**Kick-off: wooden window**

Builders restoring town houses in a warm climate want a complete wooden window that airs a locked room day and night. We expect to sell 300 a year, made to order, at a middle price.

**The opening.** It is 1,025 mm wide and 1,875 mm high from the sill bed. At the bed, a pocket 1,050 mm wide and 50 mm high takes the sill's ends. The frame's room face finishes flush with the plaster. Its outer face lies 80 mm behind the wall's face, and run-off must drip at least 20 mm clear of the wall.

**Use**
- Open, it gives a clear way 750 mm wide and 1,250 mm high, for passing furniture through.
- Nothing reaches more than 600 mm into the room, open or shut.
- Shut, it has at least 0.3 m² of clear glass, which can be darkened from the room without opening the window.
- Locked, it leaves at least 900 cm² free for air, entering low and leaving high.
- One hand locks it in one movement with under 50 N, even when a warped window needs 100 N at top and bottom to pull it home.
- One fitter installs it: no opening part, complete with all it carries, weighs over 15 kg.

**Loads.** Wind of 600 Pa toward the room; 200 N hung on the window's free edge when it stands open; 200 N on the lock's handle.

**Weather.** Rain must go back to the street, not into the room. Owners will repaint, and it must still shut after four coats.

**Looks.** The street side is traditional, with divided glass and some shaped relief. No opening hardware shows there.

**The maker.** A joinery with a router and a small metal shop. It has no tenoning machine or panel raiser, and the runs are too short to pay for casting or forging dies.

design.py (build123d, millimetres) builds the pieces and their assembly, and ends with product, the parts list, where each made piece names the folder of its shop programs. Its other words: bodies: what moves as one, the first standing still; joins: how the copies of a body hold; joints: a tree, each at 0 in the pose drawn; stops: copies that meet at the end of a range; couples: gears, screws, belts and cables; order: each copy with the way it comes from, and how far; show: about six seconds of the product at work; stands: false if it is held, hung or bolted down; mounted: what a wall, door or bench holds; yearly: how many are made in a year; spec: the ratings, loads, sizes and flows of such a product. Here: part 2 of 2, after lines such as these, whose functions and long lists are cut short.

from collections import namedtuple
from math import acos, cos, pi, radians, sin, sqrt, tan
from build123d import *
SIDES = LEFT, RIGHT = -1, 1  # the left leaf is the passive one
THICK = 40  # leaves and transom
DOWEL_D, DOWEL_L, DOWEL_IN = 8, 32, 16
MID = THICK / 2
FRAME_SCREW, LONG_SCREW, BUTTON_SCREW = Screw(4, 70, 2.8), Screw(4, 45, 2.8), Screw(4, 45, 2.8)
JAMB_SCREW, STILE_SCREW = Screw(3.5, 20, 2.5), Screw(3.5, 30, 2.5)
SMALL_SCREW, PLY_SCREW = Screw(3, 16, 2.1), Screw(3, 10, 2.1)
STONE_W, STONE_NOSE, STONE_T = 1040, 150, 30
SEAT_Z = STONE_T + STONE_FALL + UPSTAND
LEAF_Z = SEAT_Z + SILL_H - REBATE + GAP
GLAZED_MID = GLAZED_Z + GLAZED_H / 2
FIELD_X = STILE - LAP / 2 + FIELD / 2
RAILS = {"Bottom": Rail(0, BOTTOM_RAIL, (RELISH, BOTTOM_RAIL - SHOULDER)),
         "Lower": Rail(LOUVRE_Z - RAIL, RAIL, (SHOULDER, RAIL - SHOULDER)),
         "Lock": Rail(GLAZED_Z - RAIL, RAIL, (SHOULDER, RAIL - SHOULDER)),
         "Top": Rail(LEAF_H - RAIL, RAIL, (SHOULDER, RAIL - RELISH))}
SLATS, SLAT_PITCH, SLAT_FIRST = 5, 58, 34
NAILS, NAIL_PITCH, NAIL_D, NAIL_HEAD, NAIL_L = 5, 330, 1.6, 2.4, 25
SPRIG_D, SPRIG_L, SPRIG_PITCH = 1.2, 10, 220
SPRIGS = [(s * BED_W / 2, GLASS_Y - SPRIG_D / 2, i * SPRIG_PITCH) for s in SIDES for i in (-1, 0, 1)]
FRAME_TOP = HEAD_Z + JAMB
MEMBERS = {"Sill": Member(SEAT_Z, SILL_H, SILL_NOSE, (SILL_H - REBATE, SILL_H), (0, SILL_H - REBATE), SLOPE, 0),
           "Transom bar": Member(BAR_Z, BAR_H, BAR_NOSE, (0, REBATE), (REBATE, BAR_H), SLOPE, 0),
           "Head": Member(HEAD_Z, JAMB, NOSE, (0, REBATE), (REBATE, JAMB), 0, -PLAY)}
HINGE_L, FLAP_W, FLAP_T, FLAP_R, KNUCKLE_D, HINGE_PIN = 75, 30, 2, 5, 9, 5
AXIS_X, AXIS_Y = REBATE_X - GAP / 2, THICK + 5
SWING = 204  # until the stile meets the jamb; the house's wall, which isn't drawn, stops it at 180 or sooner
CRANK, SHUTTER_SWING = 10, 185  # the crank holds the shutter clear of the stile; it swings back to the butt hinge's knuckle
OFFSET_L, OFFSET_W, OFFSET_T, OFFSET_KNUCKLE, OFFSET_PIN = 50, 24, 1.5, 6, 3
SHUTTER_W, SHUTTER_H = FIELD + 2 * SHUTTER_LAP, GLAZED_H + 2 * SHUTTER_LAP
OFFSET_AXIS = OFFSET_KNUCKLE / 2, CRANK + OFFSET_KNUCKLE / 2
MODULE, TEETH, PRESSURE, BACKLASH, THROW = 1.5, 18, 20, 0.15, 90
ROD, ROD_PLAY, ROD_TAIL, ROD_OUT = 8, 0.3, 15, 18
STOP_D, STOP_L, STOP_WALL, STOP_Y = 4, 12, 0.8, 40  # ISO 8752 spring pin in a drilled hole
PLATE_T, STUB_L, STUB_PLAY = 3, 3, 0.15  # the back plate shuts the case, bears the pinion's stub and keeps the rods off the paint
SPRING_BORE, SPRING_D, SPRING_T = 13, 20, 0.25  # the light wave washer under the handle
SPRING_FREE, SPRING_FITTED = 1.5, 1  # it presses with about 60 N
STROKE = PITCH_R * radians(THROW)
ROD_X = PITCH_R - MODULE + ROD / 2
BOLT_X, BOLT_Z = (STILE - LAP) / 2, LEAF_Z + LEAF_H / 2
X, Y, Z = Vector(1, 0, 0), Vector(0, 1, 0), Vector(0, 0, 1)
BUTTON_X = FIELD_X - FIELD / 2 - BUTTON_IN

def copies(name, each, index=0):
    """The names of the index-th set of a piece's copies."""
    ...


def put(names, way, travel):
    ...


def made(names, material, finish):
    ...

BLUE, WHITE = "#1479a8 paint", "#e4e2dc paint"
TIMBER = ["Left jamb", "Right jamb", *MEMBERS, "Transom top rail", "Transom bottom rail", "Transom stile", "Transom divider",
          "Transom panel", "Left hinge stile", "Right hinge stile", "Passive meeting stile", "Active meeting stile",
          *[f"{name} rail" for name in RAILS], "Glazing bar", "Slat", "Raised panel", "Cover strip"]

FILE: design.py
SCREWS = {"Frame": FRAME_SCREW, "Transom": LONG_SCREW, "Jamb": JAMB_SCREW, "Stile": STILE_SCREW, "Foot": SMALL_SCREW, "Shutter": PLY_SCREW,
          "Case": LONG_SCREW, "Guide": SMALL_SCREW, "Keeper": STILE_SCREW}
STAINLESS = {"material": "stainless steel 304", "finish": "stainless steel"}

pieces = {
    **made(TIMBER, "mahogany", BLUE),
    **made(["Turn button"], "mahogany", WHITE),
    **made(["Left shutter", "Right shutter"], "plywood", WHITE),
    **made(["Cremone case", "Handle", "Rod guide", "Keeper"], "brass C360", "brass"),
    **made(["Back plate"], "brass C260", "brass"),
    **made(["Pinion"], "alloy steel 42CrMo4", "zinc steel"),  # bar as sold, quenched and tempered
    **made(["Bolt rod"], "steel C45", "zinc steel"),  # bright drawn bar
    **{f"{name} screw": {"bought": f"WOOD {s.d}x{s.length}", **STAINLESS} for name, s in SCREWS.items()},
    "Button screw": {"bought": f"DIN 7996 pan head wood screw {BUTTON_SCREW.d} x {BUTTON_SCREW.length}", **STAINLESS, "threads": [
        {"male": True, "d": BUTTON_SCREW.d, "pitch": -1.8, "from": [0, 0, -0.4 * BUTTON_SCREW.length], "to": [0, 0, -BUTTON_SCREW.length]}]},
    "Button washer": {"bought": "ISO7089 M4"},
    "Button wave washer": {"bought": "DIN137 M4"},
    "Stone sill": {"bought": f"granite window sill {STONE_W} x {STONE_NOSE + THICK} x {SEAT_Z}, weathered and throated, with a raised seat",
                   "material": "granite", "finish": "#7a5448 stone", "grams": 19000},
    "Pane": {"bought": "float glass 3 mm, cut to size", "material": "glass", "finish": "clear", "grams": 800},
    "Putty": {"bought": "linseed glazing putty", "material": "putty", "finish": BLUE, "grams": 180},
    "Sprig": {"bought": f"glazing sprig (headless nail) {SPRIG_D} x {SPRIG_L}", **STAINLESS},
    "Nail": {"bought": f"lost-head nail {NAIL_D} x {NAIL_L}", **STAINLESS, "finish": BLUE},
    "Dowel": {"bought": f"beech dowel {DOWEL_D} x {DOWEL_L}", "material": "beech", "finish": BLUE},
    "Frame flap": {"bought": f"loose-pin butt hinge {HINGE_L} mm, three-knuckle flap", **STAINLESS},
    "Leaf flap": {"bought": f"loose-pin butt hinge {HINGE_L} mm, two-knuckle flap", **STAINLESS},
    "Hinge pin": {"bought": f"loose-pin butt hinge {HINGE_L} mm, pin", **STAINLESS},
    "Offset hinge foot": {"bought": f"offset hinge {OFFSET_L} mm, crank {CRANK}", **STAINLESS},
    "Offset hinge flap": {"bought": f"offset hinge {OFFSET_L} mm, crank {CRANK}", **STAINLESS},
    "Stop pin": {"bought": f"slotted spring pin ISO 8752, {STOP_D} x {STOP_L}", "material": "spring steel", "finish": "blackened steel"},
    "Wave washer": {"bought": f"wave spring washer {SPRING_BORE} x {SPRING_D} x {SPRING_T}, {SPRING_FREE} high when free",
                    "material": "spring steel", "finish": "blackened steel", "grams": 0.4},
    "Plate screw": {"bought": "ISO10642 M3x8"},
    "Handle washer": {"bought": "DIN 9021 large washer M4", **STAINLESS},
    "Handle screw": {"bought": "ISO7380 M4x8"}}

# The frame and its transom
JAMBS = ["Left jamb-1", "Right jamb-1"]
CROSS = [f"{name}-1" for name in MEMBERS]
SASH_RAILS = ["Transom bottom rail-1", "Transom top rail-1"]
UPRIGHTS = copies("Transom stile", 2) + copies("Transom divider", 2)
bodies = {"frame": JAMBS}
joins = [[a, b, "glue"] for group, others in ((CROSS, JAMBS), (UPRIGHTS, SASH_RAILS)) for a in group for b in others]
joins += [["Cover strip-1", "Passive meeting stile-1", "glue"], ["Transom bottom rail-1", "Transom bar-1", "glue"]]
joins += [["Transom panel-1", "Transom bottom rail-1", "rests"]]  # panels are shut in their grooves, in soft mastic that isn't drawn
joins += [["Handle screw-1", "Pinion-1", "glue"]]  # thread-locking compound
joins += [[f"Stop pin-{n}", f"Bolt rod-{n}", "press"] for n in (1, 2)]
joins += [[f"Hinge pin-{n}", f"Frame flap-{n}", "rests"] for n in range(1, 7)]
joints, stops = [], []
order = [{"put": JAMBS[:1]}, put(CROSS, X, 40),
         {"group": "transom", "steps": [{"put": SASH_RAILS[:1]}, put(UPRIGHTS, Z, 40), put(["Transom panel-1"], Z, 230), put(SASH_RAILS[1:], Z, 40)]},
         put(["@transom"], Y, 50), put(JAMBS[1:], X, 40),
         *[put(copies("Frame screw", 3, i), s * X, 75) for i, s in enumerate(SIDES)],
         *[put(copies("Transom screw", 2, i), s * X, 50) for i, s in enumerate(SIDES)],
         *[put(copies(name, each, i), -s * X, 25) for i, s in enumerate(SIDES) for name, each in (("Frame flap", 3), ("Jamb screw", 9))]]

# The two leaves, each with its inner shutter; the bolt goes on the active one
CREMONE = [{"group": "cremone", "steps": [
    {"put": ["Cremone case-1"]}, put(["Pinion-1"], -Y, 40),
    *[step for n in (1, 2) for step in ({"group": f"rod {n}", "steps": [{"put": [f"Bolt rod-{n}"]}, put([f"Stop pin-{n}"], Y, 15)]}, put([f"@rod {n}"], -Y, 20))],
    put(["Back plate-1"], -Y, 10), put(copies("Plate screw", 2), -Y, 15)]},
    put(["@cremone"], Y, 20), put(copies("Case screw", 2), Y, 50),
    *[put(copies("Rod guide", 2, i), way * Z, 500) for i, way in enumerate((1, -1))], put(copies("Guide screw", 8), Y, 20),
    *[put([f"{name}-1"], Y, 25) for name in ("Wave washer", "Handle", "Handle washer", "Handle screw")]]

for i, (s, hand, role) in enumerate(((LEFT, "Left", "Passive"), (RIGHT, "Right", "Active"))):
    side, n = hand.lower(), i + 1
    leaf, inner, turn_button = f"{side} leaf", f"{side} shutter", f"{side} button"
    hanging, meeting, board = f"{hand} hinge stile-1", f"{role} meeting stile-1", f"{hand} shutter-1"
    bottom, lower, lock, top = rails = [f"{name} rail-{n}" for name in RAILS]
    stiles, bar = [hanging, meeting][::-s], f"Glazing bar-{n}"
    slats, panes, beads, sprigs, dowels = (copies(name, each, i) for name, each in (("Slat", SLATS), ("Pane", 2), ("Putty", 2), ("Sprig", 12), ("Dowel", 8)))
    flaps, flap_screws, feet, foot_screws, board_flaps, board_screws = (copies(name, each, i) for name, each in (
        ("Leaf flap", 3), ("Stile screw", 9), ("Offset hinge foot", 2), ("Foot screw", 4), ("Offset hinge flap", 2), ("Shutter screw", 4)))
    own = ["Cover strip-1", *copies("Nail", NAILS)] if s == LEFT else [
        "Cremone case-1", "Back plate-1", "Wave washer-1", *copies("Plate screw", 2), *copies("Case screw", 2), *copies("Rod guide", 4),
        *copies("Guide screw", 8)]
    bodies[leaf] = [*stiles, *rails, bar, f"Raised panel-{n}", *slats, *panes, *beads, *sprigs, *dowels, *flaps, *flap_screws,
                    *feet, *foot_screws, f"Button screw-{n}", f"Button wave washer-{n}", *own]
    bodies[inner] = [board, *board_flaps, *board_screws]
    bodies[turn_button] = [f"Turn button-{n}", f"Button washer-{n}"]
    joins += [[a, b, "glue"] for a in rails + slats for b in stiles] + [[bar, b, "glue"] for b in (lock, top)]
    joins += [[f"Raised panel-{n}", bottom, "rests"]]
    joins += [[d, b, "glue"] for k, d in enumerate(dowels) for b in (stiles[k // 4], rails[k % 4])]
    joins += [[bead, b, "glue"] for bead, glass, wood in zip(beads, panes, stiles) for b in (glass, wood, bar, lock, top)]
    joins += [[name, beads[k // len(SPRIGS)], "glue"] for k, name in enumerate(sprigs)]
    axis = {"at": [s * AXIS_X, AXIS_Y, BOLT_Z], "axis": [0, 0, -s]}
    # Leaves and shutters swing freely on upright pins, and stay where the hand leaves them: no stay holds them open
    joints += [
        {"name": leaf, "type": "hinge", "on": "frame", "moves": leaf, **axis, "range": [0, SWING], "holds_by": "hand",
         "after": {"handle": THROW} | ({"right leaf": 90} if s == LEFT else {})},
        {"name": turn_button, "type": "hinge", "on": leaf, "moves": turn_button, "at": [s * BUTTON_X, THICK, LEAF_Z + GLAZED_MID],
         "axis": [0, -s, 0], "holds_by": [f"Button wave washer-{n}", f"Button washer-{n}"]},
        {"name": inner, "type": "hinge", "on": leaf, "moves": inner, "axis": [0, 0, -s], "range": [0, SHUTTER_SWING], "holds_by": "hand",
         "at": [s * (FIELD_X + SHUTTER_W / 2 + OFFSET_AXIS[0]), THICK + OFFSET_AXIS[1], LEAF_Z + GLAZED_MID], "after": {turn_button: 90}}]
    stops += [{"joint": leaf, "at": 0, "between": [meeting, "Transom bar-1"]}, {"joint": leaf, "at": SWING, "between": [hanging, f"{hand} jamb-1"]},
              {"joint": inner, "at": 0, "between": [board, meeting]}, {"joint": inner, "at": SHUTTER_SWING, "between": [board, flaps[-1]]}]
    order += [{"group": leaf, "steps": [
        {"put": [hanging]},
        {"group": f"{side} glazing frame", "steps": [{"put": [lock]}, put([bar], Z, 30), put([top], Z, 30)]},
        put([f"@{side} glazing frame"], -s * X, 40), put([lower, bottom], -s * X, 40), put(slats, -s * X, 15),
        put([f"Raised panel-{n}"], -s * X, 390), put([meeting], -s * X, 40), put(dowels, Y, 35),
        put(panes, -Y, 20), put(sprigs[0:3] + sprigs[6:9], X, 6), put(sprigs[3:6] + sprigs[9:12], -X, 6),
        put(beads, -Y, 20),
        put(flaps, s * X, 10), put(flap_screws, s * X, 35),
        put([board], Y, 20), *[put([a, b], Y, 25) for a, b in zip(feet, board_flaps)], put(foot_screws + board_screws, Y, 20),
        *[put([f"{name}-{n}"], Y, 55) for name in ("Turn button", "Button washer", "Button wave washer", "Button screw")],
        *([put(own[:1], -Y, 15), put(own[1:], -Y, 30)] if s == LEFT else CREMONE)]},
        put([f"@{leaf}"], Y, 50) | {"turn": {**axis, "angle": 90}}, put(copies("Hinge pin", 3, i), Z, 80)]

# The keepers and the working of the bolt
order += [put(copies("Keeper", 2), Y, 20), put(copies("Keeper screw", 4), Y, 35), put(["Stone sill-1"], -Z, 30)]
bodies |= {"handle": ["Pinion-1", "Handle-1", "Handle washer-1", "Handle screw-1"],
           "upper rod": ["Bolt rod-1", "Stop pin-1"], "lower rod": ["Bolt rod-2", "Stop pin-2"]}
joints += [{"name": "handle", "type": "hinge", "on": "right leaf", "moves": "handle", "at": [BOLT_X, THICK, BOLT_Z], "axis": [0, -1, 0],
            "range": [0, THROW], "holds_by": ["Wave washer-1", "Handle-1"]}]
joints += [{"name": name, "type": "slide", "on": "right leaf", "moves": name, "at": [BOLT_X - way * ROD_X, THICK + PLATE_T + ROD / 2, BOLT_Z],
            "axis": [0, 0, -way], "range": [0, STROKE]} for name, way in (("upper rod", 1), ("lower rod", -1))]
stops += [{"joint": name, "at": at, "between": [f"Stop pin-{n}", "Cremone case-1"]}
          for n, name in ((1, "upper rod"), (2, "lower rod")) for at in (0, STROKE)]

product = {
    "name": "Timber double casement with transom, louvres and inner shutters",
    "yearly": 300,
    "pieces": pieces, "bodies": bodies, "joins": joins, "joints": joints, "stops": stops, "order": order,
    "couples": [{"follows": name, "drive": "handle", "ratio": STROKE / THROW, "between": [f"Bolt rod-{n}", "Pinion-1"]}
                for n, name in ((1, "upper rod"), (2, "lower rod"))],
    "show": [{"move": {"left button": 90, "right button": 90}, "seconds": 0.4},
             {"move": {"left shutter": 100, "right shutter": 100}, "seconds": 1},
             {"move": {"left shutter": 0, "right shutter": 0}, "seconds": 0.8},
             {"move": {"left button": 0, "right button": 0}, "seconds": 0.4},
             {"move": {"handle": THROW}, "seconds": 0.8},
             {"move": {"right leaf": 95}, "seconds": 1.4},
             {"move": {"left leaf": 95}, "seconds": 1.4}],
    "spec": {"size": [STONE_W, None, FRAME_TOP],
             "work": [{"drive": "handle", "by": "hand", "out": "upper rod", "travel": STROKE, "newtons": 100}],
             "loads": [{"on": "Active meeting stile-1", "newtons": 200, "way": [0, 0, -1], "at": [BOLT_X, MID, BOLT_Z]},
                       # Wind of 600 Pa bears on a whole leaf, and is put on its middle rail
                       {"on": "Lock rail-1", "newtons": 430, "way": [0, 1, 0]}, {"on": "Lock rail-2", "newtons": 430, "way": [0, 1, 0]},
                       {"joint": "handle", "newtons": 200}]},
    "stands": False, "mounted": [*JAMBS, "Sill-1", "Stone sill-1"],  # the stone is bedded on the wall, the frame on the stone; the jambs are screwed to the wall
}
